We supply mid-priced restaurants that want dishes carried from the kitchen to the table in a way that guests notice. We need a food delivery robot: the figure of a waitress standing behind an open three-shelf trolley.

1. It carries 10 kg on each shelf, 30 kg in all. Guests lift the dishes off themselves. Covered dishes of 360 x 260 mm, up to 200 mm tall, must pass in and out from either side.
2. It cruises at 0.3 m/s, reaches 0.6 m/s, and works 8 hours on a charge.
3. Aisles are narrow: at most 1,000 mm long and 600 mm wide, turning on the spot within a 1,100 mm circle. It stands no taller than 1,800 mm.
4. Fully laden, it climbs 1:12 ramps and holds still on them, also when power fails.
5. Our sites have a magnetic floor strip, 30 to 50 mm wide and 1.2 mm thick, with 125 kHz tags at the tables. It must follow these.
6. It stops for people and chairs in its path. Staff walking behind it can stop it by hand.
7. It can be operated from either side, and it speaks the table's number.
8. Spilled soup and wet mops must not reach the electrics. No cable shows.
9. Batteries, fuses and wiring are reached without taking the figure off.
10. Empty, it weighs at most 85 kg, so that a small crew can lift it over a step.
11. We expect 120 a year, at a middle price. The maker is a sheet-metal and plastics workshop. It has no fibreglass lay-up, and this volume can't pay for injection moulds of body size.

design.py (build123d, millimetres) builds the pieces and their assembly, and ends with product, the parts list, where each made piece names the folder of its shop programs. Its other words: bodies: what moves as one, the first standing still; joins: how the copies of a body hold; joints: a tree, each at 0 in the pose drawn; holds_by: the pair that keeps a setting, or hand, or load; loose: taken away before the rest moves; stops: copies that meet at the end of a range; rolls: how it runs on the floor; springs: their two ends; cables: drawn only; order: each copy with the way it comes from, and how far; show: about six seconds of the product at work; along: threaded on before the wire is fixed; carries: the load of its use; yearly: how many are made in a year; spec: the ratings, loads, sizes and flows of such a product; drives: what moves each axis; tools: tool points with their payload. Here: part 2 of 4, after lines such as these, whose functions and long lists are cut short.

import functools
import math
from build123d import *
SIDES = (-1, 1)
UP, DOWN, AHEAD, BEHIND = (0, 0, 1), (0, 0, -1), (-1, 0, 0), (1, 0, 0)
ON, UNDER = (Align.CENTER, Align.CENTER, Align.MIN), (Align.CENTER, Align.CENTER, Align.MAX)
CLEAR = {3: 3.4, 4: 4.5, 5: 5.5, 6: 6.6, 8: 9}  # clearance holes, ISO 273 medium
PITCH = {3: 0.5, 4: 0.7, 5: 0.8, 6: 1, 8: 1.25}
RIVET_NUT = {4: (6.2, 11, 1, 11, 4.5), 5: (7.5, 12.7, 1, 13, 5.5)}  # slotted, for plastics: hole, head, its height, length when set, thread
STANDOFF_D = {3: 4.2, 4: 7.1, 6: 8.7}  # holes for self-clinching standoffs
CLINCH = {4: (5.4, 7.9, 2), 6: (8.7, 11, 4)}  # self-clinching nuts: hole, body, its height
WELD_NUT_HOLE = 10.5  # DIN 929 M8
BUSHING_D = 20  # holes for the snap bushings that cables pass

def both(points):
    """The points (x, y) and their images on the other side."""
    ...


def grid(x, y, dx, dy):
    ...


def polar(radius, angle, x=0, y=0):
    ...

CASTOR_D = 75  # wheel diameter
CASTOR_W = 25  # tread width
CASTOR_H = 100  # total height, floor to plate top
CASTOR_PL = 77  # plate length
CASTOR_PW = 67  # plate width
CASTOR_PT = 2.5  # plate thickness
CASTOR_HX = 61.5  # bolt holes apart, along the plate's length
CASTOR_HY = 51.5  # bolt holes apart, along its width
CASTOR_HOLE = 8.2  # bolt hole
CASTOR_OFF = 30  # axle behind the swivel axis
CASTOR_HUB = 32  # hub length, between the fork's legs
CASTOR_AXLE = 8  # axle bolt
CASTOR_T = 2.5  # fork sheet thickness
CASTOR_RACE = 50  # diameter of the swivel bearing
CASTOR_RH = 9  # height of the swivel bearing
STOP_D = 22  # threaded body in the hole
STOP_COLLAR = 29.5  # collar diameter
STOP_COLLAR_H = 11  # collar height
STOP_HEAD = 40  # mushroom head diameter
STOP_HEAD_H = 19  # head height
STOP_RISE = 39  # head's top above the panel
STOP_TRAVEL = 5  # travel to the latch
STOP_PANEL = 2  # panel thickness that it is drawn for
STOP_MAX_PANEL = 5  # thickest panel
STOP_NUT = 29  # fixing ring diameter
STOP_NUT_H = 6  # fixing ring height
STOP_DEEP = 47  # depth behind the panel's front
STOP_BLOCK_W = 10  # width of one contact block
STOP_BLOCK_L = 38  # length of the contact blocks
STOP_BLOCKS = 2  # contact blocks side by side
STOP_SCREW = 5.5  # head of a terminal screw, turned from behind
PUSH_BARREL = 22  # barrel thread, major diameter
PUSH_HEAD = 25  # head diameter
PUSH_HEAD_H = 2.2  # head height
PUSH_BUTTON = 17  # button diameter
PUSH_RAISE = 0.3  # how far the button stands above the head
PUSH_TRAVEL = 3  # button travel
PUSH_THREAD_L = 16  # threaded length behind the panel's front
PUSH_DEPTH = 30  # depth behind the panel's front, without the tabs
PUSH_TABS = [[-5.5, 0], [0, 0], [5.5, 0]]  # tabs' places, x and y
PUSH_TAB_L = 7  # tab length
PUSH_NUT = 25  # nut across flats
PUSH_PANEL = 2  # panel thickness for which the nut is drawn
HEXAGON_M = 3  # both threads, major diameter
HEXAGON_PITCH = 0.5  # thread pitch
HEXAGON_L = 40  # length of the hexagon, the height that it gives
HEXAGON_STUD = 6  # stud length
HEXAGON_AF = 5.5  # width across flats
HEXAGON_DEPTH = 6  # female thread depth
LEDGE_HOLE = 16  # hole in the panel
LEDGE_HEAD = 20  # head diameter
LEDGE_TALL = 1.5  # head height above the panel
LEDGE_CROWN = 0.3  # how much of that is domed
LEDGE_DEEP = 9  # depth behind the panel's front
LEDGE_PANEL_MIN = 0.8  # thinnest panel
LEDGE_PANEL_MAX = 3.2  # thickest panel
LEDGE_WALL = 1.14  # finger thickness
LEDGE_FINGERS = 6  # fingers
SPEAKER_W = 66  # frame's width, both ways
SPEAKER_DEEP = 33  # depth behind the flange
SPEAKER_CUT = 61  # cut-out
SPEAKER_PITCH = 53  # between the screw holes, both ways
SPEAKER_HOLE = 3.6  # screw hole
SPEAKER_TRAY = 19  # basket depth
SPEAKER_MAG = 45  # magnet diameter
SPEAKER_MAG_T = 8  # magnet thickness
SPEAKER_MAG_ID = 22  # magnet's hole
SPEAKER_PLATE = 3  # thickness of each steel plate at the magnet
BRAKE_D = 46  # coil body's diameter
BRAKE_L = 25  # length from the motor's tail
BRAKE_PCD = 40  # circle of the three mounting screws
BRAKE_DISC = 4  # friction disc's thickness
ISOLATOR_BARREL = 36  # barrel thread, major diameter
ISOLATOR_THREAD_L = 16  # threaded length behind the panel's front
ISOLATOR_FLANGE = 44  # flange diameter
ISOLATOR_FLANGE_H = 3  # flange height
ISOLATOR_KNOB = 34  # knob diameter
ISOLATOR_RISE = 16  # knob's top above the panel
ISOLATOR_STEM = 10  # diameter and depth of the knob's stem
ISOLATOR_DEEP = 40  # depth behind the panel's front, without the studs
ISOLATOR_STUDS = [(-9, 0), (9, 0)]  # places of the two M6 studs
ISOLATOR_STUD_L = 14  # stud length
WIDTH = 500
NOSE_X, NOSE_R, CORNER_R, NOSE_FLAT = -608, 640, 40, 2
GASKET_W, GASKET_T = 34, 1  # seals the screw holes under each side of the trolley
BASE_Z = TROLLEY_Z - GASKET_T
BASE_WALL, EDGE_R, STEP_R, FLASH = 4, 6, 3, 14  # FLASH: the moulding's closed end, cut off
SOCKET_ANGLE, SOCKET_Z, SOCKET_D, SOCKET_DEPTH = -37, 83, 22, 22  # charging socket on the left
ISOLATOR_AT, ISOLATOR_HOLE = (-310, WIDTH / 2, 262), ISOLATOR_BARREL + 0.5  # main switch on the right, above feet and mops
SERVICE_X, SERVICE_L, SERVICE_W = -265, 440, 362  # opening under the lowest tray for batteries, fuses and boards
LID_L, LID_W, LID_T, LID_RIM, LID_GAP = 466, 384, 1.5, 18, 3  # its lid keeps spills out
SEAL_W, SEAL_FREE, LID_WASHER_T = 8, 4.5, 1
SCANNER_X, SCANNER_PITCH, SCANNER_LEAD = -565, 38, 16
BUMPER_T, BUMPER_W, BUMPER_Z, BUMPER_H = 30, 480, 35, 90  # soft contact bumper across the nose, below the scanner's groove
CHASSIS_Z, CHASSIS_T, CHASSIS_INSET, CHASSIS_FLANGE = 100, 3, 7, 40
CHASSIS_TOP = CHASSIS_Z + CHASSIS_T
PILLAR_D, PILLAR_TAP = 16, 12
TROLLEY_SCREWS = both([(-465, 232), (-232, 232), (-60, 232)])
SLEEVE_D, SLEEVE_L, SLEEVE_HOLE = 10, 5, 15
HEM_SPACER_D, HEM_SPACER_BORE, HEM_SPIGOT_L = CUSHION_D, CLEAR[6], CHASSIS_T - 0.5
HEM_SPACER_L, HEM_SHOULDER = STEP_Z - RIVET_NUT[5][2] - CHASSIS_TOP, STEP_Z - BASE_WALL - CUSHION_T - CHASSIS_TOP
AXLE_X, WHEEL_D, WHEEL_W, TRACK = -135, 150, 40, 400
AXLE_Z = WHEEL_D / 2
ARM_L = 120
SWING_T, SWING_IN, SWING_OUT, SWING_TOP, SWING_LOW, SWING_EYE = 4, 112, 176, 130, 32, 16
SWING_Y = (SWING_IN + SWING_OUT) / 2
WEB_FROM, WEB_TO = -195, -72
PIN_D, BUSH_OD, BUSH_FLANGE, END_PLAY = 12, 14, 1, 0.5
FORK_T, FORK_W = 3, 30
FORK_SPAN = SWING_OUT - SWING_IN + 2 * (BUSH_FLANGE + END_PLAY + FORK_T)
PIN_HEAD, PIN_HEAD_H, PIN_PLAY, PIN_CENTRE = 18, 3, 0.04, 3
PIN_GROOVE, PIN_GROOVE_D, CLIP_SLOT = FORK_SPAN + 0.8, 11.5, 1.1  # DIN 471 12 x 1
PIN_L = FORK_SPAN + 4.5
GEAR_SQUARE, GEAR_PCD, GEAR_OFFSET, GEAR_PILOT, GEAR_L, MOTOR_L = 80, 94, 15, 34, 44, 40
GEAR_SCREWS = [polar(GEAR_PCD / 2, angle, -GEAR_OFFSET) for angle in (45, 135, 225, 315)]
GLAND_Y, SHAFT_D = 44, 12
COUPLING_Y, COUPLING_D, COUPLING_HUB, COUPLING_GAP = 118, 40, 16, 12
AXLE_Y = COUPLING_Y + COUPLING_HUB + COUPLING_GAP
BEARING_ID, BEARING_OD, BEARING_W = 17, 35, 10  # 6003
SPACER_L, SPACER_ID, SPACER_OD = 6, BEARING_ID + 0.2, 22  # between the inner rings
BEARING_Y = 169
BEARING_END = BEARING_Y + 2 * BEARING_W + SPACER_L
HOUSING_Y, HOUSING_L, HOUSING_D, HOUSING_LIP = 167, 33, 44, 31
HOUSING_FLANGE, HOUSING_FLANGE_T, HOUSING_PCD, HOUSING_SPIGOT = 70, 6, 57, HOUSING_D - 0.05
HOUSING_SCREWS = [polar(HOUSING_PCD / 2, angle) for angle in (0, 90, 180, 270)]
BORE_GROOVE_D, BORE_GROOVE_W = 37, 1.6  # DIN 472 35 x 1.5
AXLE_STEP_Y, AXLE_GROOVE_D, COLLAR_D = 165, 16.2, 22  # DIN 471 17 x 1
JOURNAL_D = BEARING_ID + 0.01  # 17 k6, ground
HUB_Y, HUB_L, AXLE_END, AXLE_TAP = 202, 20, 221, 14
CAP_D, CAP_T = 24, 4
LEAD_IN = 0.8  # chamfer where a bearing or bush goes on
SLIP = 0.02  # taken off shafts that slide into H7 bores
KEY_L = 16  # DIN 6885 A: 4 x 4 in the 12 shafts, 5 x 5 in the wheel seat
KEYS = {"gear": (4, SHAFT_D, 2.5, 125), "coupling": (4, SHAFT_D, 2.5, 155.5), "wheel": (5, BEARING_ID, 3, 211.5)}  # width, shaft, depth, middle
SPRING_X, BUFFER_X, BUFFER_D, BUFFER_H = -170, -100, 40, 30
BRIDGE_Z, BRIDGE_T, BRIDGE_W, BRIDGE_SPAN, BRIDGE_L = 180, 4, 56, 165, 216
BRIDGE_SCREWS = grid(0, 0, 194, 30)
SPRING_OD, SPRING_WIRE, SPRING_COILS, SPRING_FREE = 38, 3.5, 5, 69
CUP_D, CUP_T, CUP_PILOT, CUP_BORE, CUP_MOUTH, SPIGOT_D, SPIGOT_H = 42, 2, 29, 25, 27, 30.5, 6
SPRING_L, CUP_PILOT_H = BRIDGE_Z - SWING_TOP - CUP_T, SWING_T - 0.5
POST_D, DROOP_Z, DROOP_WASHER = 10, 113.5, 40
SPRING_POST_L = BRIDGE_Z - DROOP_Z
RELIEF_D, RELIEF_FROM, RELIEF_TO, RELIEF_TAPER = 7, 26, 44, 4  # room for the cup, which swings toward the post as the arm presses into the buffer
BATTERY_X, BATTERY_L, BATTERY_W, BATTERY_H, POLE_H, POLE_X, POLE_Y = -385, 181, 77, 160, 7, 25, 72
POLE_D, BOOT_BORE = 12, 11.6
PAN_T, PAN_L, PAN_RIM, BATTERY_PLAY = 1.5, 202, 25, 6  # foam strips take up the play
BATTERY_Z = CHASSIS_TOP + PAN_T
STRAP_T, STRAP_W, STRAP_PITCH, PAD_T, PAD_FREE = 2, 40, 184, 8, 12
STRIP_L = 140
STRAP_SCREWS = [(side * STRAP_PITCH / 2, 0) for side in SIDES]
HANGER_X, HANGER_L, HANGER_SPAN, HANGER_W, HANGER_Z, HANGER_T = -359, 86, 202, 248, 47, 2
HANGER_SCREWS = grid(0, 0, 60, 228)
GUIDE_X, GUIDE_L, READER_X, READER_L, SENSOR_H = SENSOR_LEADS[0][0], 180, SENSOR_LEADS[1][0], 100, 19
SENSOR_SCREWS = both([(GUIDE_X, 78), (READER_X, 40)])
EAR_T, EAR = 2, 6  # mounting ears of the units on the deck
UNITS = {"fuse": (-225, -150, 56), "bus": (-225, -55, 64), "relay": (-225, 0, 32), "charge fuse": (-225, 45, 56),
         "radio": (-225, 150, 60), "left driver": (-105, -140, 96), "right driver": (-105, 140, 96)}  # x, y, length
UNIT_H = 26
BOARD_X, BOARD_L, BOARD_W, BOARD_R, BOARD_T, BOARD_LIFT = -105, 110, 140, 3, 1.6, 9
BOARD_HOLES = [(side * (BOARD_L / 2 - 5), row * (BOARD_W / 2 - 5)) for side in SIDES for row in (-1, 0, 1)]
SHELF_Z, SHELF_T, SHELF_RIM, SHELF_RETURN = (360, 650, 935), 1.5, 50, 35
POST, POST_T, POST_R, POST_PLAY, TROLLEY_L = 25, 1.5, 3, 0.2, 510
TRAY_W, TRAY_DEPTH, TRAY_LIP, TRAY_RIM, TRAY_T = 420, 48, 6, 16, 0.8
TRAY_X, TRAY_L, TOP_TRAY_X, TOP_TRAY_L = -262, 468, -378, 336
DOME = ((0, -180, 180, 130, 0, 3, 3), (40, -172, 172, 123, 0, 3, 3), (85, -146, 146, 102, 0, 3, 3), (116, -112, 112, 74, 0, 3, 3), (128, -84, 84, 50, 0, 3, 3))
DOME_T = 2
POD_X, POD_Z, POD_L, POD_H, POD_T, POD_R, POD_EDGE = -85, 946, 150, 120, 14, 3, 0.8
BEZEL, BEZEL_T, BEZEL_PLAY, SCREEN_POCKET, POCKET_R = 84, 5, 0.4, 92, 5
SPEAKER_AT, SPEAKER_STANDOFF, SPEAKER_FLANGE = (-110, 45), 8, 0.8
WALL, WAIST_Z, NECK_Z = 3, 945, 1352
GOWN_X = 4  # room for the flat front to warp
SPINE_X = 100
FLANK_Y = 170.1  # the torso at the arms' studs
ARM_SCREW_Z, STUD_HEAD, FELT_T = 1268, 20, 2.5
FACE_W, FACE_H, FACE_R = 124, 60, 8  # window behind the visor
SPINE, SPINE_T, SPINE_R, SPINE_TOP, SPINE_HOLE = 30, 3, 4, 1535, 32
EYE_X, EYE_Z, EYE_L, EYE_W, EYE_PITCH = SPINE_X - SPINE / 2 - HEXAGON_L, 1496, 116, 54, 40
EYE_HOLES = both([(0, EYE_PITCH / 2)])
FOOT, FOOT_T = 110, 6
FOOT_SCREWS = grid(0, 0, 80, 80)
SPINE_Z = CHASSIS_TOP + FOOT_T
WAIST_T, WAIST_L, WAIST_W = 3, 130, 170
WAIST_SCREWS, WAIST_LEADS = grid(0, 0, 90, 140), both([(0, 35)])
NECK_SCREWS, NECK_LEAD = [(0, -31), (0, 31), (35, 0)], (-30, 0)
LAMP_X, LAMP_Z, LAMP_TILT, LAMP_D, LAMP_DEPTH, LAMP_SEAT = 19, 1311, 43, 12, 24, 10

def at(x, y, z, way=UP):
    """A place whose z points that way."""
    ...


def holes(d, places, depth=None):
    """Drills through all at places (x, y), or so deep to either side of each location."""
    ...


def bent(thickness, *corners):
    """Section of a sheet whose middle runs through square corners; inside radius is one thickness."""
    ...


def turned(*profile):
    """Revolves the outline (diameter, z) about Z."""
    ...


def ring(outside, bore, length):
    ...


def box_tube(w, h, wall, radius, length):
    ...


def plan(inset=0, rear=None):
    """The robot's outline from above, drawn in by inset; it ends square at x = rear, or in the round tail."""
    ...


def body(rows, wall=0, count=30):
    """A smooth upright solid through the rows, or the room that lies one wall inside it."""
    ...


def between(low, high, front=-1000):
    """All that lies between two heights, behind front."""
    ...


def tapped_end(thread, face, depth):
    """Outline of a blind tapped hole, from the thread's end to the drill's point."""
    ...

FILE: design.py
def make_hem_spacer():
    """Its spigot stands in the chassis, its shoulder carries the base cover's step, its neck a rivet nut of the gown."""
    return turned((HEM_SPACER_BORE, -HEM_SPIGOT_L), (SLEEVE_D - 1, -HEM_SPIGOT_L), (SLEEVE_D, 0.5 - HEM_SPIGOT_L), (SLEEVE_D, 0), (HEM_SPACER_D, 0), (HEM_SPACER_D, HEM_SHOULDER),
                  (SLEEVE_D, HEM_SHOULDER), (SLEEVE_D, HEM_SPACER_L - 0.3), (SLEEVE_D - 0.6, HEM_SPACER_L), (HEM_SPACER_BORE, HEM_SPACER_L))


GASKET_X, GASKET_Y = -(TROLLEY_L + EDGE_R) / 2, (WIDTH - GASKET_W) / 2 - EDGE_R


def make_trolley_gasket():
    """Stuck on the base cover over the frame's screws, and tight round the trolley's standoffs; turned over for the left side."""
    with BuildPart() as gasket:
        with BuildSketch():
            RectangleRounded(TROLLEY_L - EDGE_R, GASKET_W, 3)
        extrude(amount=GASKET_T)
        holes(STANDOFF_D[6] - 0.2, [(x - GASKET_X, y - GASKET_Y) for x, y in TROLLEY_SCREWS if y > 0])
    return gasket.part


def hat(thickness, span, length, rise):
    """Section of a hat: feet on 0, legs span apart, the crown's middle rise higher."""
    low = math.copysign(thickness / 2, rise)
    return bent(thickness, (-length / 2, low), (-span / 2, low), (-span / 2, low + rise), (span / 2, low + rise), (span / 2, low), (length / 2, low))


def make_battery_pan():
    half = (BATTERY_L + BATTERY_PLAY + PAN_T) / 2
    with BuildPart() as pan:
        extrude(Plane.YZ * bent(PAN_T, (-half, PAN_RIM), (-half, PAN_T / 2), (half, PAN_T / 2), (half, PAN_RIM)), amount=PAN_L / 2, both=True)
        holes(CLEAR[6], STRAP_SCREWS)
    return pan.part


def make_battery_strap():
    with BuildPart() as strap:
        extrude(Plane.XZ * hat(STRAP_T, 2 * BATTERY_W + BATTERY_PLAY + STRAP_T, PAN_L, BATTERY_H + PAD_T), amount=STRAP_W / 2, both=True)
        holes(CLEAR[6], STRAP_SCREWS)
    return strap.part


def make_battery_pad():
    """Foam under the strap, drawn as cut: the strap squeezes it by a third."""
    with BuildPart() as pad:
        with BuildSketch():
            RectangleRounded(2 * BATTERY_W - 10, STRAP_W, 3)
        extrude(amount=PAD_FREE)
    return pad.part


def make_sensor_hanger():
    """Aluminium, so that the guide bar hangs 50 clear of the steel chassis."""
    with BuildPart() as hanger:
        extrude(Plane.YZ * hat(HANGER_T, HANGER_SPAN, HANGER_W, HANGER_Z + HANGER_T - CHASSIS_Z), amount=HANGER_L / 2, both=True)
        holes(CLEAR[6], HANGER_SCREWS)
        holes(CLEAR[4], [(x - HANGER_X, y) for x, y in SENSOR_SCREWS])
    return hanger.part


def make_spine():
    with BuildPart() as spine:
        add(box_tube(SPINE, SPINE, SPINE_T, SPINE_R, SPINE_TOP - SPINE_Z))
        holes(3, [at(-SPINE / 2, 0, EYE_Z + side * EYE_PITCH / 2 - SPINE_Z, AHEAD) for side in SIDES], 2 * SPINE_T)
    return spine.part


def make_spine_foot():
    with BuildPart() as foot:
        with BuildSketch():
            RectangleRounded(FOOT, FOOT, 10)
        extrude(amount=FOOT_T)
        holes(CLEAR[8], FOOT_SCREWS)
        holes(10, [(0, 0)])  # drains the tube
    return foot.part


def make_waist_plate():
    """Holds gown and torso together and slides on the spine, so that the figure's height is free."""
    with BuildPart() as plate:
        with BuildSketch():
            RectangleRounded(WAIST_L, WAIST_W, 12)
            RectangleRounded(SPINE_HOLE, SPINE_HOLE, SPINE_R, mode=Mode.SUBTRACT)
        extrude(amount=WAIST_T)
        holes(CLEAR[5] + 0.5, WAIST_SCREWS)
        holes(BUSHING_D, WAIST_LEADS)
    return plate.part


def make_main_board():
    with BuildPart() as board:
        with BuildSketch():
            RectangleRounded(BOARD_L, BOARD_W, BOARD_R)
        extrude(amount=BOARD_T)
        holes(3.2, BOARD_HOLES)
    return board.part


def make_eye_board():
    with BuildPart() as board:
        with BuildSketch():
            RectangleRounded(EYE_L, EYE_W, FACE_R)
        extrude(amount=BOARD_T)
        holes(3.2, EYE_HOLES)
    return board.part


# ======== Drive unit

def cheek(top):
    """A swing arm from the side, about the wheel's axle, up to that height."""
    front, back, low = WEB_FROM - AXLE_X, WEB_TO - AXLE_X, SWING_LOW - AXLE_Z
    with BuildSketch() as outline:
        Polygon((back, top), (front, top), (front, SWING_EYE), (-ARM_L, SWING_EYE), (-ARM_L, -SWING_EYE), (front, low), (back - 28, low), (back, 0), align=None)
        fillet(outline.vertices().filter_by(lambda v: v.X > -ARM_L + 1 and v.Y < top - 1), 12)
        with Locations((-ARM_L, 0)):
            Circle(SWING_EYE)
    return outline.sketch


def make_swing_arm(side):
    """An angle: the outer cheek takes the bearing housing, the web the spring."""
    t, half, top, way = SWING_T, (SWING_OUT - SWING_IN) / 2, SWING_TOP - AXLE_Z, (0, side, 0)
    y, outline = side * (half - t / 2), Plane.XZ * cheek(top + t)
    with BuildPart() as arm:
        extrude(Plane.YZ * bent(t, (-side * half, top - t / 2), (y, top - t / 2), (y, SWING_LOW - AXLE_Z)), amount=2 * ARM_L, both=True)
        extrude(outline, amount=ARM_L, both=True, mode=Mode.INTERSECT)
        holes(BUSH_OD, [at(-ARM_L, y, 0, way)], t)
        holes(HOUSING_D, [at(0, y, 0, way)], t)
        holes(10, [at(x, y, z, way) for x, z in GEAR_SCREWS], t)  # for the driver
        holes(4, [at(x, y, z, way) for x, z in HOUSING_SCREWS], t)
        holes(CUP_PILOT + 0.2, [(SPRING_X - AXLE_X, 0, top)], 2 * t)
    return arm.part


def make_motor_cheek():
    """Welded under the web's inner edge; it takes the gear motor."""
    outline = cheek(SWING_TOP - SWING_T - AXLE_Z)
    with BuildPart() as plate:
        extrude(outline, amount=SWING_T, dir=UP)
        holes(BUSH_OD, [(-ARM_L, 0)])
        holes(GEAR_PILOT, [(0, 0)])
        holes(CLEAR[5], GEAR_SCREWS)
    return plate.part


def make_left_swing_arm():
    return make_swing_arm(-1)


def make_right_swing_arm():
    return make_swing_arm(1)


def make_pivot_fork():
    half, top = (FORK_SPAN - FORK_T) / 2, CHASSIS_Z - AXLE_Z
    with BuildPart() as fork:
        extrude(Plane.YZ * bent(FORK_T, (-half, -FORK_W), (-half, top - FORK_T / 2), (half, top - FORK_T / 2), (half, -FORK_W)), amount=FORK_W, both=True)
        with BuildSketch(Plane.XZ):
            Circle(FORK_W / 2)
            Rectangle(FORK_W, 2 * top, align=(Align.CENTER, Align.MIN))
        extrude(amount=FORK_SPAN, both=True, mode=Mode.INTERSECT)
        holes(PIN_D, [at(0, 0, 0, (0, 1, 0))])
    return fork.part


def make_pivot_pin():
    d = PIN_D - PIN_PLAY
    return turned((0, -PIN_HEAD_H), (PIN_HEAD, -PIN_HEAD_H), (PIN_HEAD, 0), (d, 0), (d, PIN_GROOVE), (PIN_GROOVE_D, PIN_GROOVE), (PIN_GROOVE_D, PIN_GROOVE + CLIP_SLOT),
                  (d, PIN_GROOVE + CLIP_SLOT), (d, PIN_L - LEAD_IN), (d - 2 * LEAD_IN, PIN_L), (PIN_CENTRE, PIN_L), (0, PIN_L - PIN_CENTRE / 2))


def make_spring_bridge():
    with BuildPart() as bridge:
        extrude(Plane.XZ * hat(BRIDGE_T, BRIDGE_SPAN, BRIDGE_L, BRIDGE_Z - CHASSIS_TOP), amount=BRIDGE_W / 2, both=True)
        holes(CLEAR[6], [*BRIDGE_SCREWS, (SPRING_X - AXLE_X, 0)])
        holes(CLEAR[8], [(BUFFER_X - AXLE_X, 0)])
    return bridge.part


def make_spring_post():
    """Hangs from the bridge: its head centres the spring, the washer on its tip ends the arm's drop."""
    length = SPRING_POST_L
    return turned((6, 0), (SPIGOT_D, 0), (SPIGOT_D, SPIGOT_H - 1), (SPIGOT_D - 2, SPIGOT_H), (POST_D, SPIGOT_H),
                  (POST_D, RELIEF_FROM - RELIEF_TAPER), (RELIEF_D, RELIEF_FROM), (RELIEF_D, RELIEF_TO), (POST_D, RELIEF_TO + RELIEF_TAPER),
                  (POST_D, length - 0.5), (POST_D - 1, length), (6, length), *tapped_end(6, length, -PILLAR_TAP), *tapped_end(6, 0, PILLAR_TAP)[::-1])


def make_spring_cup():
    top = CUP_T + SPIGOT_H
    return turned((CUP_BORE, -CUP_PILOT_H), (CUP_PILOT, -CUP_PILOT_H), (CUP_PILOT, 0), (CUP_D, 0), (CUP_D, CUP_T), (SPIGOT_D, CUP_T), (SPIGOT_D, top - 0.5), (SPIGOT_D - 1, top),
                  (CUP_MOUTH, top), (CUP_BORE, 0))


def make_wheel_spring():
    return ring(SPRING_OD, SPRING_OD - 2 * SPRING_WIRE, SPRING_L)


def make_bearing_housing():
    """35 H7 for two 6003; z = 0 is its inner end."""
    seat, flange, groove, end = BEARING_Y - HOUSING_Y, SWING_OUT - HOUSING_Y, BEARING_END - HOUSING_Y, HOUSING_L
    with BuildPart() as housing:
        add(turned((HOUSING_LIP, 0), (HOUSING_SPIGOT - 2 * LEAD_IN, 0), (HOUSING_SPIGOT, LEAD_IN), (HOUSING_SPIGOT, flange),
                   (HOUSING_FLANGE, flange), (HOUSING_FLANGE, flange + HOUSING_FLANGE_T),
                   (HOUSING_D, flange + HOUSING_FLANGE_T), (HOUSING_D, end - LEAD_IN), (HOUSING_D - 2 * LEAD_IN, end), (BEARING_OD + 2 * LEAD_IN, end), (BEARING_OD, end - LEAD_IN),
                   (BEARING_OD, groove + BORE_GROOVE_W), (BORE_GROOVE_D, groove + BORE_GROOVE_W), (BORE_GROOVE_D, groove), (BEARING_OD, groove), (BEARING_OD, seat), (HOUSING_LIP, seat)))
        holes(CLEAR[4], HOUSING_SCREWS)
    return housing.part


def make_bearing_spacer():
    return ring(SPACER_OD, SPACER_ID, SPACER_L)


def keyseat(name, start):
    """Mills a key's seat into the -x side of a shaft whose z = 0 lies start from the robot's middle."""
    width, shaft, depth, middle = KEYS[name]
    with BuildSketch() as slot:
        SlotOverall(KEY_L, width, rotation=90)
    extrude(Plane.YZ.offset(depth - shaft / 2) * Pos(0, middle - start) * slot.sketch, amount=shaft, dir=AHEAD, mode=Mode.SUBTRACT)


def make_wheel_axle():
    """z = 0 is the coupling's end."""
    step, clip, collar, hub, end = (y - AXLE_Y for y in (AXLE_STEP_Y, BEARING_Y, BEARING_END, HUB_Y, AXLE_END))
    stub, seat, d = SHAFT_D - SLIP, BEARING_ID - SLIP, JOURNAL_D
    with BuildPart() as axle:
        add(turned((0, 0), (stub - 1, 0), (stub, 0.5), (stub, step), (d - 2 * LEAD_IN, step), (d, step + LEAD_IN), (d, clip - CLIP_SLOT), (AXLE_GROOVE_D, clip - CLIP_SLOT),
                   (AXLE_GROOVE_D, clip), (d, clip), (d, collar), (COLLAR_D, collar), (COLLAR_D, hub), (seat, hub), (seat, end - 0.5), (seat - 1, end), (6, end), *tapped_end(6, end, -AXLE_TAP)))
        keyseat("coupling", AXLE_Y)
        keyseat("wheel", AXLE_Y)
    return axle.part


def make_axle_cap():
    """Draws the wheel against the axle's collar."""
    with BuildPart() as cap:
        Cylinder(CAP_D / 2, CAP_T, align=ON)
        holes(CLEAR[6], [(0, 0)])
    return cap.part


# ======== Bought units

def make_motor():
    """z = 0 is the gearhead's mounting face, and the output shaft lies on z."""
    with BuildPart() as motor:
        with Locations((-GEAR_OFFSET, 0, -GEAR_L)):
            Box(GEAR_SQUARE, GEAR_SQUARE, 10, align=UNDER)
            fillet(motor.edges().filter_by(Axis.Z), 6)
            Cylinder(GEAR_SQUARE / 2 - 1, MOTOR_L, align=UNDER)
        fillet(motor.edges().group_by(Axis.Z)[0], 4)
        with Locations(at(0, 0, GLAND_Y - SWING_IN, BEHIND)):  # cable gland
            Cylinder(9, GEAR_SQUARE / 2 - GEAR_OFFSET + 6, align=ON)
    return motor.part


def make_motor_brake():
    """Springs close it and its coil opens it; z = 0 is the motor's tail, where it comes fitted."""
    with BuildPart() as brake:
        with Locations((0, 0, BRAKE_L)):
            Cylinder(BRAKE_D / 2, BRAKE_L - BRAKE_DISC, align=UNDER)
        chamfer(brake.edges().group_by(Axis.Z)[-1], 0.5)
        Cylinder(BRAKE_PCD / 2 - 3.5, BRAKE_DISC, align=ON)  # friction disc
        with PolarLocations(BRAKE_PCD / 2, 3, 60):  # sleeves round its screws
            Cylinder(2.5, BRAKE_DISC, align=ON)
    return brake.part


def make_gearhead():
    with BuildPart() as gearhead:
        with Locations((-GEAR_OFFSET, 0)):
            Box(GEAR_SQUARE, GEAR_SQUARE, GEAR_L, align=UNDER)
        fillet(gearhead.edges().filter_by(Axis.Z), 6)
        Cylinder((GEAR_PILOT - SLIP) / 2, 3, align=ON)
        holes(SHAFT_D + 0.1, [(0, 0)], 25)
        holes(5, GEAR_SCREWS, 12)
    return gearhead.part


def make_gearhead_shaft():
    end = COUPLING_Y + COUPLING_HUB - SWING_IN
    with BuildPart() as shaft:
        add(turned((0, -24.9), (SHAFT_D, -24.9), (SHAFT_D, end - 0.5), (SHAFT_D - 1, end), (0, end)))
        keyseat("gear", SWING_IN)
    return shaft.part


def keyway(name, start, length):
    """The keyway of a bought hub, on its -x side."""
    width, shaft, depth, _ = KEYS[name]
    with Locations((0, 0, start)):
        Box(shaft / 2 + width - depth + 0.3, width, length, align=(Align.MAX, Align.CENTER, Align.MIN), mode=Mode.SUBTRACT)


def sectors(radius, first, step, angle):
    with BuildSketch() as fan:
        with PolarLocations(0, round(360 / step), first):
            Polygon((0, 0), polar(2 * radius, -angle / 2), polar(2 * radius, angle / 2), align=None)
        Circle(radius, mode=Mode.INTERSECT)
        Circle(radius / 2, mode=Mode.SUBTRACT)
    return fan.sketch


def make_coupling_hub():
    with BuildPart() as hub:
        Cylinder(COUPLING_D / 2, COUPLING_HUB, align=ON)
        extrude(Pos(0, 0, COUPLING_HUB) * sectors(COUPLING_D / 2, 30, 120, 30), amount=COUPLING_GAP - 1, dir=UP)
        holes(SHAFT_D, [(0, 0)])
        keyway("coupling", 0, COUPLING_HUB)
        with Locations(at(0, 0, COUPLING_HUB / 2, BEHIND)):
            Cylinder(2.5, COUPLING_D, align=ON, mode=Mode.SUBTRACT)
    return hub.part


def make_coupling_spider():
    with BuildPart() as spider:
        extrude(sectors(COUPLING_D / 2 - 0.5, 0, 60, 30), amount=COUPLING_GAP, dir=UP)
        Cylinder(COUPLING_D / 4 - 0.1, COUPLING_GAP, align=ON)
        holes(SHAFT_D + 1, [(0, 0)])
    return spider.part


def make_wheel_centre():
    """z = 0 is the tread's middle; the dish reaches over the bearing housing."""
    half, hub, rim = WHEEL_W / 2, HUB_Y - TRACK / 2, WHEEL_D - 24
    with BuildPart() as centre:
        add(turned((BEARING_ID, hub), (34, hub), (34, 7), (rim - 12, 7), (rim - 12, -half), (rim, -half), (rim, half), (rim - 12, half), (rim - 12, 14), (34, 14),
                   (34, hub + HUB_L), (BEARING_ID, hub + HUB_L)))
        keyway("wheel", hub, HUB_L)
        holes(20, [polar(38, 60 * k) for k in range(6)])
    return centre.part


def make_wheel_tyre():
    with BuildPart() as tyre:
        Cylinder(WHEEL_D / 2, WHEEL_W)
        fillet(tyre.edges().filter_by(GeomType.CIRCLE), 5)
        holes(WHEEL_D - 24, [(0, 0)])
    return tyre.part


def make_bearing_inner():
    return ring(22.8, BEARING_ID, BEARING_W)


def make_bearing_outer():
    w = BEARING_W
    return turned((23, 0.3), (30, 0.3), (30, 0), (BEARING_OD - 0.6, 0), (BEARING_OD, 0.3), (BEARING_OD, w - 0.3), (BEARING_OD - 0.6, w), (30, w), (30, w - 0.3), (23, w - 0.3))


def make_pivot_bush():
    return turned((PIN_D, -6), (BUSH_OD, -6), (BUSH_OD, 0), (20, 0), (20, BUSH_FLANGE), (PIN_D, BUSH_FLANGE))


def make_buffer():
    with BuildPart() as buffer:
        Cylinder(BUFFER_D / 2, BUFFER_H, align=UNDER)
        holes(8, [(0, 0)], 9)
    return buffer.part


def make_battery():
    with BuildPart() as battery:
        Box(BATTERY_W, BATTERY_L, BATTERY_H, align=ON)
        fillet(battery.edges().filter_by(Axis.Z), 4)
        fillet(battery.edges().group_by(Axis.Z)[0], 2)
        with Locations(*[(x, y, BATTERY_H) for x, y in both([(POLE_X, POLE_Y)])]):
            Cylinder(POLE_D / 2, POLE_H, align=ON)
    return battery.part


def make_pole_boot():
    """Drawn as moulded, 3 % under the pole; the lead leaves toward +y."""
    with BuildPart() as boot:
        Cylinder(POLE_D / 2 + 1.5, POLE_H + 1.5, align=ON)
        fillet(boot.edges().group_by(Axis.Z)[-1], 1.5)
        Cylinder(BOOT_BORE / 2, POLE_H, align=ON, mode=Mode.SUBTRACT)
        Box(5, POLE_D, POLE_H - 1, align=(Align.CENTER, Align.MIN, Align.MIN), mode=Mode.SUBTRACT)
    return boot.part


def make_lid_seal():
    """Drawn at its free height: the lid squeezes it by a third."""
    with BuildPart() as seal:
        with BuildSketch():
            RectangleRounded(SERVICE_L + 2 * SEAL_W + 2, SERVICE_W + 2 * SEAL_W + 2, 21 + SEAL_W)
            RectangleRounded(SERVICE_L + 2, SERVICE_W + 2, 21, mode=Mode.SUBTRACT)
        extrude(amount=-SEAL_FREE)
    return seal.part


def make_battery_strip():
    """Drawn at its free height: the batteries squeeze it by a third."""
    with BuildPart() as strip:
        Box(STRIP_L, SEAL_W, SEAL_FREE, align=ON)
    return strip.part


def floor_sensor(width, length, x):
    """A potted sensor that hangs under z = 0, with two tapped holes."""
    with BuildPart() as sensor:
        Box(width, length, SENSOR_H, align=UNDER)
        fillet(sensor.edges().filter_by(Axis.Z), 3)
        holes(4, [(0, y) for at_x, y in SENSOR_SCREWS if at_x == x], 9)
    return sensor.part


def make_guide_bar():
    return floor_sensor(28, GUIDE_L, GUIDE_X)


def make_tag_reader():
    return floor_sensor(48, READER_L, READER_X)


def make_contact_bumper():
    """Foam with a contact strip inside, curved like the nose; z = 0 is its underside."""
    with BuildPart() as bumper:
        with BuildSketch():
            add(plan(-BUMPER_T, rear=0))
            add(plan(rear=0), mode=Mode.SUBTRACT)
            with Locations((NOSE_X, 0)):
                Rectangle(WIDTH, BUMPER_W, mode=Mode.INTERSECT)
        extrude(amount=BUMPER_H, dir=UP)
    return bumper.part


def make_scanner():
    with BuildPart() as scanner:
        Box(50, 50, 12, align=ON)
        fillet(scanner.edges().filter_by(Axis.Z), 8)
        Cylinder(23, 36, align=ON)
        fillet(scanner.edges().group_by(Axis.Z)[-1], 3)
        holes(3, both([(0, SCANNER_PITCH / 2)]), 8)
    return scanner.part


TERMINALS = {**dict.fromkeys(("fuse", "charge fuse"), [(-18, 0), (18, 0)]), "bus": [(x, y) for y in (-9, 9) for x in (-24, -8, 8, 24)],
             "relay": [(-8, -8), (8, -8), (8, 8), (-8, 8)], "radio": [(20, 0)],
             **dict.fromkeys(("left driver", "right driver"), [(-36, 0), (-12, 0), (4, 0), (36, 0)])}


def deck_unit(name, width):
    """A case with two ears and its terminals on top."""
    length = UNITS[name][2]
    with BuildPart() as unit:
        Box(length + 4 * EAR, 2 * EAR + 2, EAR_T, align=ON)
        Box(length, width, UNIT_H - 4, align=ON)
        fillet(unit.edges().filter_by(Axis.Z), 2)
        holes(CLEAR[4], [(side * (length / 2 + EAR), 0) for side in SIDES])
        with Locations(*TERMINALS[name]):
            Cylinder(4.5, UNIT_H, align=ON)
    return unit.part


def make_motor_driver():
    with BuildPart() as driver:
        add(deck_unit("left driver", 60))
        with Locations(*[(0, side * y, UNIT_H - 4) for side in SIDES for y in (13, 19, 25)]):  # cooling fins
            Box(100, 3, 20, mode=Mode.SUBTRACT)
    return driver.part


def make_fuse_holder():
    with BuildPart() as holder:
        add(deck_unit("fuse", 24))
        Box(19, 5, UNIT_H + 6, align=ON)  # blade fuse
    return holder.part


def make_bus_block():
    return deck_unit("bus", 36)


def make_drive_relay():
    return deck_unit("relay", 32)


def make_radio():
    with BuildPart() as radio:
        add(deck_unit("radio", 40))
        with Locations((-18, 0)):  # aerial
            Cylinder(4, 75, align=ON)
    return radio.part


def make_screen():
    with BuildPart() as screen:
        with BuildSketch():
            RectangleRounded(SCREEN_POCKET - 1, SCREEN_POCKET - 1, POCKET_R)
        extrude(amount=POD_T - BEZEL_T)
        with BuildSketch():
            RectangleRounded(BEZEL, BEZEL, POCKET_R)
        extrude(amount=POD_T + 0.5)
        with Locations((0, 0, POD_T - 0.5)):
            add(make_screen_glass(), mode=Mode.SUBTRACT)
    return screen.part


def make_screen_glass():
    with BuildPart() as glass:
        Box(48, 56, 1, align=ON)
    return glass.part


def make_collar_lamp():
    return turned((0, -LAMP_DEPTH), (LAMP_D, -LAMP_DEPTH), (LAMP_D, 0), (14, 0), (14, 2), (8, 2), (5, 3.5), (0, 3.5))


def make_charge_socket():
    """With its rubber cap shut."""
    return turned((0, -SOCKET_DEPTH), (SOCKET_D, -SOCKET_DEPTH), (SOCKET_D, 0), (26, 0), (26, 2), (23, 3), (0, 3))


def make_isolator_body():
    """z = 0 is the panel's front."""
    with BuildPart() as body:
        Cylinder(ISOLATOR_FLANGE / 2, ISOLATOR_FLANGE_H, align=ON)
        chamfer(body.edges().group_by(Axis.Z)[-1], 1)
        Cylinder(ISOLATOR_BARREL / 2, ISOLATOR_THREAD_L, align=UNDER)
        Cylinder(ISOLATOR_BARREL / 2 - 1.5, ISOLATOR_DEEP, align=UNDER)
        with Locations(*ISOLATOR_STUDS):
            Cylinder(3, ISOLATOR_DEEP + ISOLATOR_STUD_L, align=UNDER)
        with BuildSketch(Plane.XY.offset(-ISOLATOR_DEEP)):  # nuts for the leads' ring lugs
            with Locations(*ISOLATOR_STUDS):
                RegularPolygon(5, 6, major_radius=False)
        extrude(amount=-5)
        with Locations((0, 0, ISOLATOR_FLANGE_H)):
            Cylinder(ISOLATOR_STEM / 2 + 0.05, ISOLATOR_STEM, align=UNDER, mode=Mode.SUBTRACT)
        with Locations((0, 0, ISOLATOR_FLANGE_H - ISOLATOR_STEM)):
            Cylinder(ISOLATOR_STEM + 0.1, 4.1, mode=Mode.SUBTRACT)
    return body.part


def make_isolator_knob():
    with BuildPart() as knob:
        with Locations((0, 0, ISOLATOR_RISE)):
            Box(ISOLATOR_KNOB - 2, 9, ISOLATOR_RISE - ISOLATOR_FLANGE_H, align=UNDER)
        fillet(knob.edges().filter_by(Axis.Z), 4)
        fillet(knob.edges().group_by(Axis.Z)[-1], 2)
        with Locations((0, 0, ISOLATOR_FLANGE_H)):
            Cylinder(ISOLATOR_KNOB / 2, 3, align=ON)
            Cylinder(ISOLATOR_STEM / 2, ISOLATOR_STEM, align=UNDER)
        with Locations((0, 0, ISOLATOR_FLANGE_H - ISOLATOR_STEM)):
            Cylinder(ISOLATOR_STEM, 4)  # contact rotor
    return knob.part


def tray(length):
    """Catering tray; its turned-down lip stands on z = 0."""
    t, mouth_l, mouth_w = TRAY_T, length - 2 * TRAY_RIM, TRAY_W - 2 * TRAY_RIM
    with BuildPart() as pan:
        with BuildSketch():
            RectangleRounded(length, TRAY_W, 30)
        extrude(amount=TRAY_LIP)
        fillet(pan.edges().group_by(Axis.Z)[-1], 3)
        with BuildSketch():
            RectangleRounded(length - 2 * t, TRAY_W - 2 * t, 30 - t)
        extrude(amount=TRAY_LIP - 1.5, mode=Mode.SUBTRACT)
        for wall, mode in ((0, Mode.ADD), (t, Mode.SUBTRACT)):
            with BuildPart(mode=mode) as basin:
                with BuildSketch(Plane.XY.offset(TRAY_LIP)):
                    RectangleRounded(mouth_l - 2 * wall, mouth_w - 2 * wall, 24 - wall)
                extrude(amount=wall - TRAY_DEPTH, taper=6)
                fillet(basin.edges().group_by(Axis.Z)[0], 6 - wall)
    return pan.part


def make_tray():
    return tray(TRAY_L)


def make_top_tray():
    return tray(TOP_TRAY_L)


def make_dish_cover():
    with BuildPart() as cover:
        add(body(DOME, 0, 12))
        add(body(((-6, *DOME[0][1:]), *DOME[1:]), DOME_T, 12) & between(-20, DOME[-1][0] - DOME_T), mode=Mode.SUBTRACT)
    return cover.part


def make_cover_handle():
    with BuildPart() as handle:
        with BuildLine(Plane.XZ):
            FilletPolyline((-31, 0), (-31, 28), (31, 28), (31, 0), radius=18)
        with BuildSketch():
            with Locations((-31, 0)):
                Circle(4)
        sweep()
    return handle.part


def make_plate():
    return turned((0, 0), (130, 0), (170, 12), (220, 19), (220, 23), (166, 16), (126, 5), (0, 5))


# ======== Catalogue units

def make_castor_plate():
    with BuildPart() as plate:
        with Locations((0, 0, -CASTOR_PT / 2)):
            Box(CASTOR_PL, CASTOR_PW, CASTOR_PT)
        fillet(plate.edges().filter_by(Axis.Z), 2.5 * CASTOR_PT)
        with GridLocations(CASTOR_HX, CASTOR_HY, 2, 2):
            Hole(CASTOR_HOLE / 2)
        with Locations((0, 0, -CASTOR_PT)):  # upper ball race
            Cone(0.36 * CASTOR_RACE, 0.46 * CASTOR_RACE, 0.45 * CASTOR_RH, rotation=(180, 0, 0), align=ON)
        floor = CASTOR_PT + CASTOR_RH + CASTOR_T
        with Locations((0, 0, -floor / 2 - 0.2)):  # king pin, riveted under the fork
            Cylinder(CASTOR_AXLE / 2 + 1, floor + 0.4 - CASTOR_PT)
        with Locations((0, 0, -floor - 0.2)):
            Cone(0.8 * CASTOR_AXLE + 1, 0.6 * CASTOR_AXLE, 0.3 * CASTOR_AXLE, rotation=(180, 0, 0), align=ON)
        Cylinder(0.8 * CASTOR_AXLE, CASTOR_PT, mode=Mode.SUBTRACT)  # the pin's head lies sunk in the plate
    return plate.part


def make_castor_fork():
    top, axle = -CASTOR_PT - CASTOR_RH, CASTOR_D / 2 - CASTOR_H
    with BuildPart() as fork:
        with BuildSketch(Plane.YZ):  # bent sheet: a crown and two legs
            with Locations((0, top - CASTOR_H)):
                RectangleRounded(CASTOR_HUB + 2 * CASTOR_T, 2 * CASTOR_H, 2.5 * CASTOR_T)
                RectangleRounded(CASTOR_HUB, 2 * CASTOR_H - 2 * CASTOR_T, 1.5 * CASTOR_T, mode=Mode.SUBTRACT)
        extrude(amount=2 * CASTOR_D, both=True)
        with BuildSketch(Plane.XZ):  # outline from the side
            with Locations((-CASTOR_OFF, axle)):
                Circle(1.3 * CASTOR_AXLE)
            with Locations((0, top - CASTOR_RH / 2)):
                Rectangle(CASTOR_RACE, CASTOR_RH)
            make_hull()
        extrude(amount=CASTOR_D, both=True, mode=Mode.INTERSECT)
        with Locations((0, 0, top)):  # lower ball race
            Cone(CASTOR_RACE / 2, 0.46 * CASTOR_RACE, 0.5 * CASTOR_RH, align=ON)
        with Locations((0, 0, top)):
            Cylinder(CASTOR_AXLE / 2 + 1.1, 3 * CASTOR_RH, mode=Mode.SUBTRACT)
        with Locations(Location((-CASTOR_OFF, 0, axle), (90, 0, 0))):
            Cylinder(CASTOR_AXLE / 2, CASTOR_HUB + 2 * CASTOR_T + 1.6 * CASTOR_AXLE)
        for side in (-1, 1):  # bolt head and nut
            with BuildSketch(Plane((-CASTOR_OFF, side * (CASTOR_HUB / 2 + CASTOR_T), axle), (1, 0, 0), (0, side, 0))):
                RegularPolygon(0.8 * CASTOR_AXLE, 6, major_radius=False)
            extrude(amount=0.65 * CASTOR_AXLE)
    return fork.part


def make_castor_wheel():
    with BuildPart() as wheel:
        with Locations(Location((-CASTOR_OFF, 0, CASTOR_D / 2 - CASTOR_H), (90, 0, 0))):
            Cylinder(CASTOR_D / 2, CASTOR_W)
        fillet(wheel.edges().filter_by(GeomType.CIRCLE), 0.16 * CASTOR_W)
        for side in (-1, 1):
            with Locations(Location((-CASTOR_OFF, side * CASTOR_W / 2, CASTOR_D / 2 - CASTOR_H), (90, 0, 0))):
                Cylinder(0.38 * CASTOR_D, 0.06 * CASTOR_W, mode=Mode.SUBTRACT)  # the rim lies in from the tread
                Cylinder(0.33 * CASTOR_D, 0.6 * CASTOR_W, mode=Mode.SUBTRACT)
        with Locations(Location((-CASTOR_OFF, 0, CASTOR_D / 2 - CASTOR_H), (90, 0, 0))):
            Cylinder(0.9 * CASTOR_AXLE + 2, CASTOR_HUB - 0.4)
            Cylinder(CASTOR_AXLE / 2 + 0.1, 2 * CASTOR_HUB, mode=Mode.SUBTRACT)
    return wheel.part


def make_stop_body():
    with BuildPart() as body:
        Cylinder(STOP_COLLAR / 2, STOP_COLLAR_H, align=ON)
        fillet(body.edges().group_by(Axis.Z)[-1], 1.2)
        Cylinder(STOP_D / 2, STOP_MAX_PANEL + STOP_NUT_H + 2, rotation=(180, 0, 0), align=ON)
        with Locations((0, 0, STOP_COLLAR_H)):
            Cylinder(0.41 * STOP_D + 0.15, 2 * STOP_TRAVEL + 2, mode=Mode.SUBTRACT)  # the head's stem slides here
    return body.part


def make_stop_head():
    with BuildPart() as head:
        with Locations((0, 0, STOP_RISE - STOP_HEAD_H / 2)):
            Cylinder(STOP_HEAD / 2, STOP_HEAD_H)
        fillet(head.edges().group_by(Axis.Z)[-1], 0.5 * STOP_HEAD_H)
        fillet(head.edges().group_by(Axis.Z)[0], 1.5)
        with Locations((0, 0, STOP_COLLAR_H - 0.8)):
            Cylinder(0.41 * STOP_D, STOP_RISE - STOP_COLLAR_H - 2, align=ON)
        with BuildSketch(Plane.XY.offset(STOP_RISE)):  # arrows that show the way to turn
            for a in (0, 120, 240):
                SlotArc(CenterArc((0, 0), 0.19 * STOP_HEAD, a, 60), 0.035 * STOP_HEAD)
                with Locations(Location((0.19 * STOP_HEAD * math.cos(math.radians(a)), 0.19 * STOP_HEAD * math.sin(math.radians(a)), 0), (0, 0, a + 30))):
                    RegularPolygon(0.07 * STOP_HEAD, 3)
        extrude(amount=-0.7, mode=Mode.SUBTRACT)
    return head.part


def make_stop_nut():
    with BuildPart() as nut:
        with Locations((0, 0, -STOP_PANEL - STOP_NUT_H / 2)):
            Cylinder(STOP_NUT / 2, STOP_NUT_H)
            with PolarLocations(STOP_NUT / 2, 12):
                Cylinder(0.05 * STOP_NUT, STOP_NUT_H, mode=Mode.SUBTRACT)
            Cylinder(STOP_D / 2, STOP_NUT_H, mode=Mode.SUBTRACT)
    return nut.part

def make_stop_contacts():
    top = -STOP_MAX_PANEL - STOP_NUT_H - 2
    with BuildPart() as contacts:
        with Locations((0, 0, top - 3)):
            Box(STOP_COLLAR, STOP_COLLAR, 6)  # coupling on the body's end
        fillet(contacts.edges().filter_by(Axis.Z), 2)
        with Locations((0, 0, (top - 6 - STOP_DEEP) / 2)):
            with GridLocations(STOP_BLOCK_W, 0, STOP_BLOCKS, 1):
                Box(STOP_BLOCK_W - 0.3, STOP_BLOCK_L, STOP_DEEP + top - 6)
        with GridLocations(STOP_BLOCK_W, STOP_BLOCK_L, STOP_BLOCKS, 2):
            with Locations((0, 0, 8 - STOP_DEEP)):
                Box(4.5, 12, 4.5, mode=Mode.SUBTRACT)  # the wire goes in at the block's end
        with GridLocations(STOP_BLOCK_W, STOP_BLOCK_L - 10, STOP_BLOCKS, 2):
            with Locations((0, 0, -STOP_DEEP)):
                Cylinder(STOP_SCREW / 2 + 0.5, 6, mode=Mode.SUBTRACT)
            with Locations((0, 0, 2.2 - STOP_DEEP)):
                Cylinder(STOP_SCREW / 2, 2.4)  # terminal screw, sunk
            with Locations((0, 0, 1 - STOP_DEEP)):
                Box(STOP_SCREW, 1, 1.6, mode=Mode.SUBTRACT)
    return contacts.part


def make_push_body():
    with BuildPart() as body:
        with Locations((0, 0, PUSH_HEAD_H / 2)):
            Cylinder(PUSH_HEAD / 2, PUSH_HEAD_H)
        chamfer(body.edges().sort_by(Axis.Z)[-1], 0.8)
        with Locations((0, 0, -PUSH_THREAD_L / 2)):
            Cylinder(PUSH_BARREL / 2, PUSH_THREAD_L)
        with Locations((0, 0, -PUSH_DEPTH / 2)):
            Cylinder(PUSH_BARREL / 2 - 1, PUSH_DEPTH)  # plastic switch block
        with Locations(*[(x, y, -PUSH_DEPTH - PUSH_TAB_L / 2) for x, y in PUSH_TABS]):
            Box(0.5, 2.8, PUSH_TAB_L)
        with Locations(*[Location((x, y, -PUSH_DEPTH - PUSH_TAB_L + 2), (0, 90, 0)) for x, y in PUSH_TABS]):
            Cylinder(0.6, 1, mode=Mode.SUBTRACT)
        with Locations((0, 0, PUSH_HEAD_H - 2.6 - PUSH_TRAVEL)):
            Cylinder(PUSH_BUTTON / 2 + 0.1, 9, align=ON, mode=Mode.SUBTRACT)
    return body.part


def make_push_button():
    with BuildPart() as button:
        with Locations((0, 0, PUSH_HEAD_H - 2.5)):
            Cylinder(PUSH_BUTTON / 2, 2.5 + PUSH_RAISE, align=ON)
        fillet(button.edges().sort_by(Axis.Z)[-1], 0.25)
    return button.part


def make_push_nut():
    with BuildPart() as nut:
        with BuildSketch(Plane.XY.offset(-PUSH_PANEL)):
            RegularPolygon(PUSH_NUT / 2, 6, major_radius=False)
            Circle(PUSH_BARREL / 2 + 0.04, mode=Mode.SUBTRACT)
        extrude(amount=-3)
    return nut.part


def make_hexagon_standoff():
    with BuildPart() as standoff:
        Cylinder(0.59 * HEXAGON_AF, HEXAGON_L, align=ON)
        chamfer(standoff.edges().filter_by(GeomType.CIRCLE), 0.08 * HEXAGON_AF)  # turned ends, which cut the hexagon's corners
        with BuildSketch():
            RegularPolygon(HEXAGON_AF / 2, 6, major_radius=False, rotation=30)
        extrude(amount=HEXAGON_L, mode=Mode.INTERSECT)
        with Locations((0, 0, HEXAGON_L)):
            Cylinder(HEXAGON_M / 2, HEXAGON_DEPTH, align=UNDER, mode=Mode.SUBTRACT)  # female thread, at its major diameter
        Cylinder(HEXAGON_M / 2 - 0.65 * HEXAGON_PITCH, 1.5 * HEXAGON_PITCH, align=UNDER)  # undercut
        with Locations((0, 0, -1.5 * HEXAGON_PITCH)):
            Cylinder(HEXAGON_M / 2, HEXAGON_STUD - 1.5 * HEXAGON_PITCH, align=UNDER)  # stud
        chamfer(standoff.edges().group_by(Axis.Z)[0], 0.6 * HEXAGON_PITCH)
    return standoff.part


def make_ledge_plug():
    ball = (LEDGE_HEAD ** 2 / 4 + LEDGE_CROWN ** 2) / (2 * LEDGE_CROWN)
    shank, barb = LEDGE_HOLE / 2 - 0.05, LEDGE_HOLE / 2 + 0.2 + LEDGE_HOLE * 0.01
    with BuildPart() as plug:
        with Locations((0, 0, LEDGE_TALL / 2)):
            Cylinder(LEDGE_HEAD / 2, LEDGE_TALL)
        with Locations((0, 0, LEDGE_TALL - ball)):
            Sphere(ball, mode=Mode.INTERSECT)  # the head's crown
        with Locations((0, 0, -LEDGE_DEEP / 2)):
            Cylinder(shank - 0.5, LEDGE_DEEP)
        with Locations((0, 0, -LEDGE_PANEL_MIN / 4)):
            Cylinder(shank, LEDGE_PANEL_MIN / 2)
        with Locations((0, 0, -(LEDGE_PANEL_MIN / 2 + LEDGE_PANEL_MAX + 0.6) / 2)):
            Cone(barb, shank, LEDGE_PANEL_MAX + 0.6 - LEDGE_PANEL_MIN / 2)  # long ramp: wedges behind thin and thick panels
        with Locations((0, 0, -(LEDGE_PANEL_MAX + 0.6 + LEDGE_DEEP) / 2)):
            Cone(shank - 0.5, barb, LEDGE_DEEP - LEDGE_PANEL_MAX - 0.6)
        with Locations((0, 0, -LEDGE_DEEP / 2)):
            Cylinder(shank - LEDGE_WALL, LEDGE_DEEP, mode=Mode.SUBTRACT)
        with Locations((0, 0, -LEDGE_DEEP / 2 - 0.4)):
            with PolarLocations(LEDGE_HOLE / 2, LEDGE_FINGERS):
                Box(LEDGE_HOLE * 0.5, 0.8 + LEDGE_HOLE * 0.06, LEDGE_DEEP - 0.8, mode=Mode.SUBTRACT)  # slots between the fingers
    return plug.part


def make_speaker_frame():
    a, b = SPEAKER_CUT / 2 - 1.5, min(SPEAKER_MAG / 2 + 3, SPEAKER_CUT / 2 - 2)
    with BuildPart() as frame:
        with BuildSketch(Plane.XZ):  # 0.8 mm sheet, pressed to a bowl
            with BuildLine():
                Polyline((0, -SPEAKER_TRAY), (b, -SPEAKER_TRAY), (a + 0.9, 0), (a + 0.9, 0.8), (a, 0.8), (b - 0.9, -SPEAKER_TRAY + 0.8), (0, -SPEAKER_TRAY + 0.8), close=True)
            make_face()
        revolve(axis=Axis.Z)
        with PolarLocations((a + b) / 2, 4):
            with Locations((0, 0, -SPEAKER_TRAY * 0.48)):
                Box(12, SPEAKER_CUT * 0.42, SPEAKER_TRAY * 0.5, mode=Mode.SUBTRACT)  # windows behind the cone
        with BuildSketch():
            with BuildSketch(mode=Mode.PRIVATE) as rounds:
                Circle(SPEAKER_W / 2)
                with GridLocations(SPEAKER_PITCH, SPEAKER_PITCH, 2, 2):
                    Circle(SPEAKER_HOLE)
            make_hull(rounds.sketch.edges())
            Circle(a, mode=Mode.SUBTRACT)
            with GridLocations(SPEAKER_PITCH, SPEAKER_PITCH, 2, 2):
                Circle(SPEAKER_HOLE / 2, mode=Mode.SUBTRACT)
        extrude(amount=0.8)
        with Locations((0, 0, -SPEAKER_TRAY), (0, 0, -SPEAKER_TRAY - SPEAKER_PLATE - SPEAKER_MAG_T)):
            Cylinder(SPEAKER_MAG / 2 - 1, SPEAKER_PLATE, align=UNDER)
        with Locations((0, 0, -SPEAKER_TRAY)):
            Cylinder(SPEAKER_MAG_ID / 2 - 2, SPEAKER_DEEP - SPEAKER_TRAY, align=UNDER)  # the pole
    return frame.part


def make_speaker_magnet():
    with BuildPart() as magnet:
        with Locations((0, 0, -SPEAKER_TRAY - SPEAKER_PLATE)):
            Cylinder(SPEAKER_MAG / 2, SPEAKER_MAG_T, align=UNDER)
            Cylinder(SPEAKER_MAG_ID / 2, SPEAKER_MAG_T, align=UNDER, mode=Mode.SUBTRACT)
        chamfer(magnet.edges().filter_by(GeomType.CIRCLE), 0.5)
    return magnet.part


def make_speaker_cone():
    a, c, low, roll = SPEAKER_CUT / 2 - 1.5, SPEAKER_MAG_ID / 2 - 1.4, -SPEAKER_TRAY + 2.5, 0.08 * SPEAKER_W
    with BuildPart() as cone:
        with BuildSketch(Plane.XZ):  # edge, half-round roll, cone and dust cap: one curve drawn twice, 0.4 mm apart
            with BuildLine():
                for z in (0.8, 1.2):
                    Line((a + 1.5, z), (a - 0.5, z))
                    ThreePointArc((a - 0.5, z), (a - 0.5 - roll / 2, z + 0.35 * roll), (a - 0.5 - roll, z))
                    Line((a - 0.5 - roll, z), (c, low + z))
                    ThreePointArc((c, low + z), (c / 2, low + z + 0.26 * c), (0, low + z + 0.35 * c))
                Line((a + 1.5, 0.8), (a + 1.5, 1.2))
                Line((0, low + 0.35 * c + 0.8), (0, low + 0.35 * c + 1.2))
            make_face()
        revolve(axis=Axis.Z)
        with BuildSketch(Plane.XY.offset(0.8)):  # the card ring that holds the edge down
            Circle(SPEAKER_W / 2 - 0.5)
            Circle(a + 0.5, mode=Mode.SUBTRACT)
            with GridLocations(SPEAKER_PITCH, SPEAKER_PITCH, 2, 2):
                Circle(SPEAKER_HOLE, mode=Mode.SUBTRACT)
        extrude(amount=1.2)
    return cone.part


def make_speaker_terminals():
    inner = SPEAKER_MAG / 2 - 0.9
    long = min(SPEAKER_CUT / 2 - 0.8, SPEAKER_MAG / 2 + 8) - inner  # so that the tags pass the cut-out
    with BuildPart() as terminals:
        with Locations((0, -inner, -SPEAKER_TRAY)):
            Box(10, 2.8, 1, align=(Align.CENTER, Align.MAX, Align.MAX))  # fibre board under the bowl's floor
        with Locations((-3, -inner, -SPEAKER_TRAY - 1), (3, -inner, -SPEAKER_TRAY - 1)):
            Box(2.4, long, 0.5, align=(Align.CENTER, Align.MAX, Align.MAX))
    return terminals.part


# ======== Standard parts; a screw's shank points to -z

def socket(size, top, depth):
    with BuildSketch() as hexagon:
        RegularPolygon(size / 2, 6, major_radius=False)
    extrude(Pos(0, 0, top) * hexagon.sketch, amount=depth, dir=DOWN, mode=Mode.SUBTRACT)


def shank(d, length):
    return [(0, -length), (d - 1.2 * PITCH[d], -length), (d, 0.6 * PITCH[d] - length), (d, 0)]


def cap_screw(d, length):
    head, key = {3: (5.5, 2.5), 4: (7, 3), 5: (8.5, 4), 6: (10, 5), 8: (13, 6)}[d]
    with BuildPart() as screw:
        add(turned(*shank(d, length), (head, 0), (head, 0.9 * d), (0.9 * head, d), (0, d)))
        socket(key, d, 0.55 * d)
    return screw.part


def button_screw(d, length):
    head, key, high = {3: 5.7, 4: 7.6, 5: 9.5, 6: 10.5, 8: 14}[d], {3: 2, 4: 2.5, 5: 3, 6: 4, 8: 5}[d], 0.55 * d
    with BuildPart() as screw:
        add(turned(*shank(d, length), (head, 0), (head, 0.15 * high), (0.85 * head, 0.55 * high), (0.5 * head, high), (0, high)))
        socket(key, high, 0.6 * high)
    return screw.part


def set_screw(d, length):
    with BuildPart() as screw:
        add(turned(*shank(d, length), (0, 0)))
        socket(d / 2, 0, 0.7 * d)
    return screw.part


def tapping_screw(d, length):
    with BuildPart() as screw:
        add(turned((0, -length), (0.2 * d, -length), (d, 0.8 * d - length), (d, 0), (1.9 * d, 0), (1.9 * d, 0.4 * d), (1.3 * d, 0.8 * d), (0, 0.8 * d)))
        with Locations((0, 0, 0.8 * d)):
            Box(d, 0.8, 3, mode=Mode.SUBTRACT)
            Box(0.8, d, 3, mode=Mode.SUBTRACT)
    return screw.part


def nut(d, flats, high):
    with BuildPart() as piece:
        with BuildSketch():
            RegularPolygon(flats / 2, 6, major_radius=False)
            Circle(d / 2, mode=Mode.SUBTRACT)
        extrude(amount=high)
    return piece.part


def make_lock_nut():
    with BuildPart() as piece:
        add(nut(8, 13, 6.8))
        add(turned((8, 6.8), (12.2, 6.8), (10.4, 9.2), (8, 9.2)))
    return piece.part


def clinch_nut(d):
    hole, outside, high = CLINCH[d]
    return turned((d, -0.9), (hole, -0.9), (hole, 0), (outside, 0), (outside, high), (d, high))


def make_weld_nut():
    with BuildPart() as piece:
        add(nut(8, 14, 6.5))
        with Locations((0, 0, -0.9)):
            add(ring(WELD_NUT_HOLE - 0.1, 8, 0.9))
    return piece.part


def rivet_nut(d):
    """Without the four legs that setting spreads behind the wall"""
    hole, head, high, length, thread = RIVET_NUT[d]
    end = high - length
    return turned((1.2 * d, high), (head, high), (head, 0), (hole - 0.1, 0), (hole - 0.1, end), (d, end), (d, end + thread), (1.2 * d - 0.1, end + thread))


def key(name):
    width = KEYS[name][0]
    with BuildPart() as piece:
        with BuildSketch():
            SlotOverall(KEY_L, width)
        extrude(amount=width)
    return piece.part


def circlip(inside, outside, thickness, gap):
    with BuildPart() as clip:
        add(ring(outside, inside, thickness))
        Box(gap, outside, 3 * thickness, align=(Align.CENTER, Align.MAX, Align.CENTER), mode=Mode.SUBTRACT)
    return clip.part


def hole_plug(d, head, panel):
    return turned((0, 1.6), (0.7 * head, 1.4), (head, 0.7), (head, 0), (d - 0.1, 0), (d - 0.1, -panel), (d + 0.6, -panel - 0.6), (d - 1.1, -8), (d - 2.4, -8), (d - 2.4, 0), (0, 0))


def make_snap_bushing():
    """For a 3 mm panel that lies under z = 0; four slots free its barbed fingers."""
    d = BUSHING_D
    with BuildPart() as bushing:
        add(turned((d - 3, 1.6), (d + 4, 1.6), (d + 4, 0), (d - 0.1, 0), (d - 0.1, -3), (d + 0.8, -3.4), (d - 1, -10), (d - 2.4, -10), (d - 2.4, 0)))
        with Locations(Pos(0, 0, -1), Pos(0, 0, -1) * Rot(0, 0, 90)):
            Box(2 * d, 1.5, 10, align=UNDER, mode=Mode.SUBTRACT)
    return bushing.part


def make_tube_plug():
    """Its ribs press into the tube that ends on z = 0; its bevel leads the figure onto the spine."""
    bore = SPINE - 2 * SPINE_T
    with BuildPart() as plug:
        with BuildSketch():
            RectangleRounded(SPINE, SPINE, SPINE_R)
        extrude(amount=4)
        chamfer(plug.edges().group_by(Axis.Z)[-1], 2.5)
        with BuildSketch():
            RectangleRounded(bore - 2, bore - 2, 2)
            RectangleRounded(bore - 6, bore - 6, 1, mode=Mode.SUBTRACT)
        extrude(amount=-12)
        with BuildSketch(*[Plane.XY.offset(z) for z in (-4, -7, -10)]):
            RectangleRounded(bore, bore, SPINE_R - SPINE_T)
            RectangleRounded(bore - 6, bore - 6, 1, mode=Mode.SUBTRACT)
        extrude(amount=1)
    return plug.part


def make_cable_tie():
    """Round the spine and the looms on its two sides."""
    with BuildPart() as tie:
        with BuildSketch():
            RectangleRounded(SPINE + 2.4, SPINE + 14.4, 5.2)
            RectangleRounded(SPINE, SPINE + 12, 4, mode=Mode.SUBTRACT)
        extrude(amount=4.8)
    return tie.part


def on_axle(side, y, x=0, z=0):
    """A place on the drive axle's line, or beside it, whose z points outward."""
    return at(AXLE_X + x, side * y, AXLE_Z + z, (0, side, 0))


def in_keyseat(side, name):
    _, shaft, depth, middle = KEYS[name]
    return at(AXLE_X + depth - shaft / 2, side * middle, AXLE_Z, AHEAD)


def on_pod(side, depth=0, x=0, z=0):
    return at(POD_X + x, side * (WIDTH / 2 + depth), POD_Z + z, (0, side, 0))


FORK_Y, SPEAKER_Z = SWING_Y - FORK_SPAN / 2, SHELF_Z[2] - SHELF_T + SPEAKER_STANDOFF + SPEAKER_FLANGE
HATCH_X, LID_Z = GOWN_X - RIVET_NUT[4][2], BASE_Z + LID_GAP
PACK = Pos(BATTERY_X, 0, BATTERY_Z) * Rot(0, 0, 90)  # the batteries lie side by side, their poles outward
POLES = grid(BATTERY_X, 0, 2 * POLE_Y, BATTERY_W + 2 * POLE_X)
MAIN_SWITCH, TAIL_NUT = at(*ISOLATOR_AT, (0, 1, 0)), BASE_WALL + 0.35  # the socket's nut bears on the curved wall
NUT_HEAD = RIVET_NUT[5][2]
WAIST_NUTS, NECK_NUTS = ([at(SPINE_X + x, y, z, DOWN) for x, y in places] for places, z in ((WAIST_SCREWS, WAIST_Z), (NECK_SCREWS, NECK_Z)))
ARM_NUTS = [at(SPINE_X, side * FLANK_Y, ARM_SCREW_Z, (0, side, 0)) for side in SIDES]
SLEEVE_END = Pos(0, 0, NUT_HEAD + SLEEVE_L)
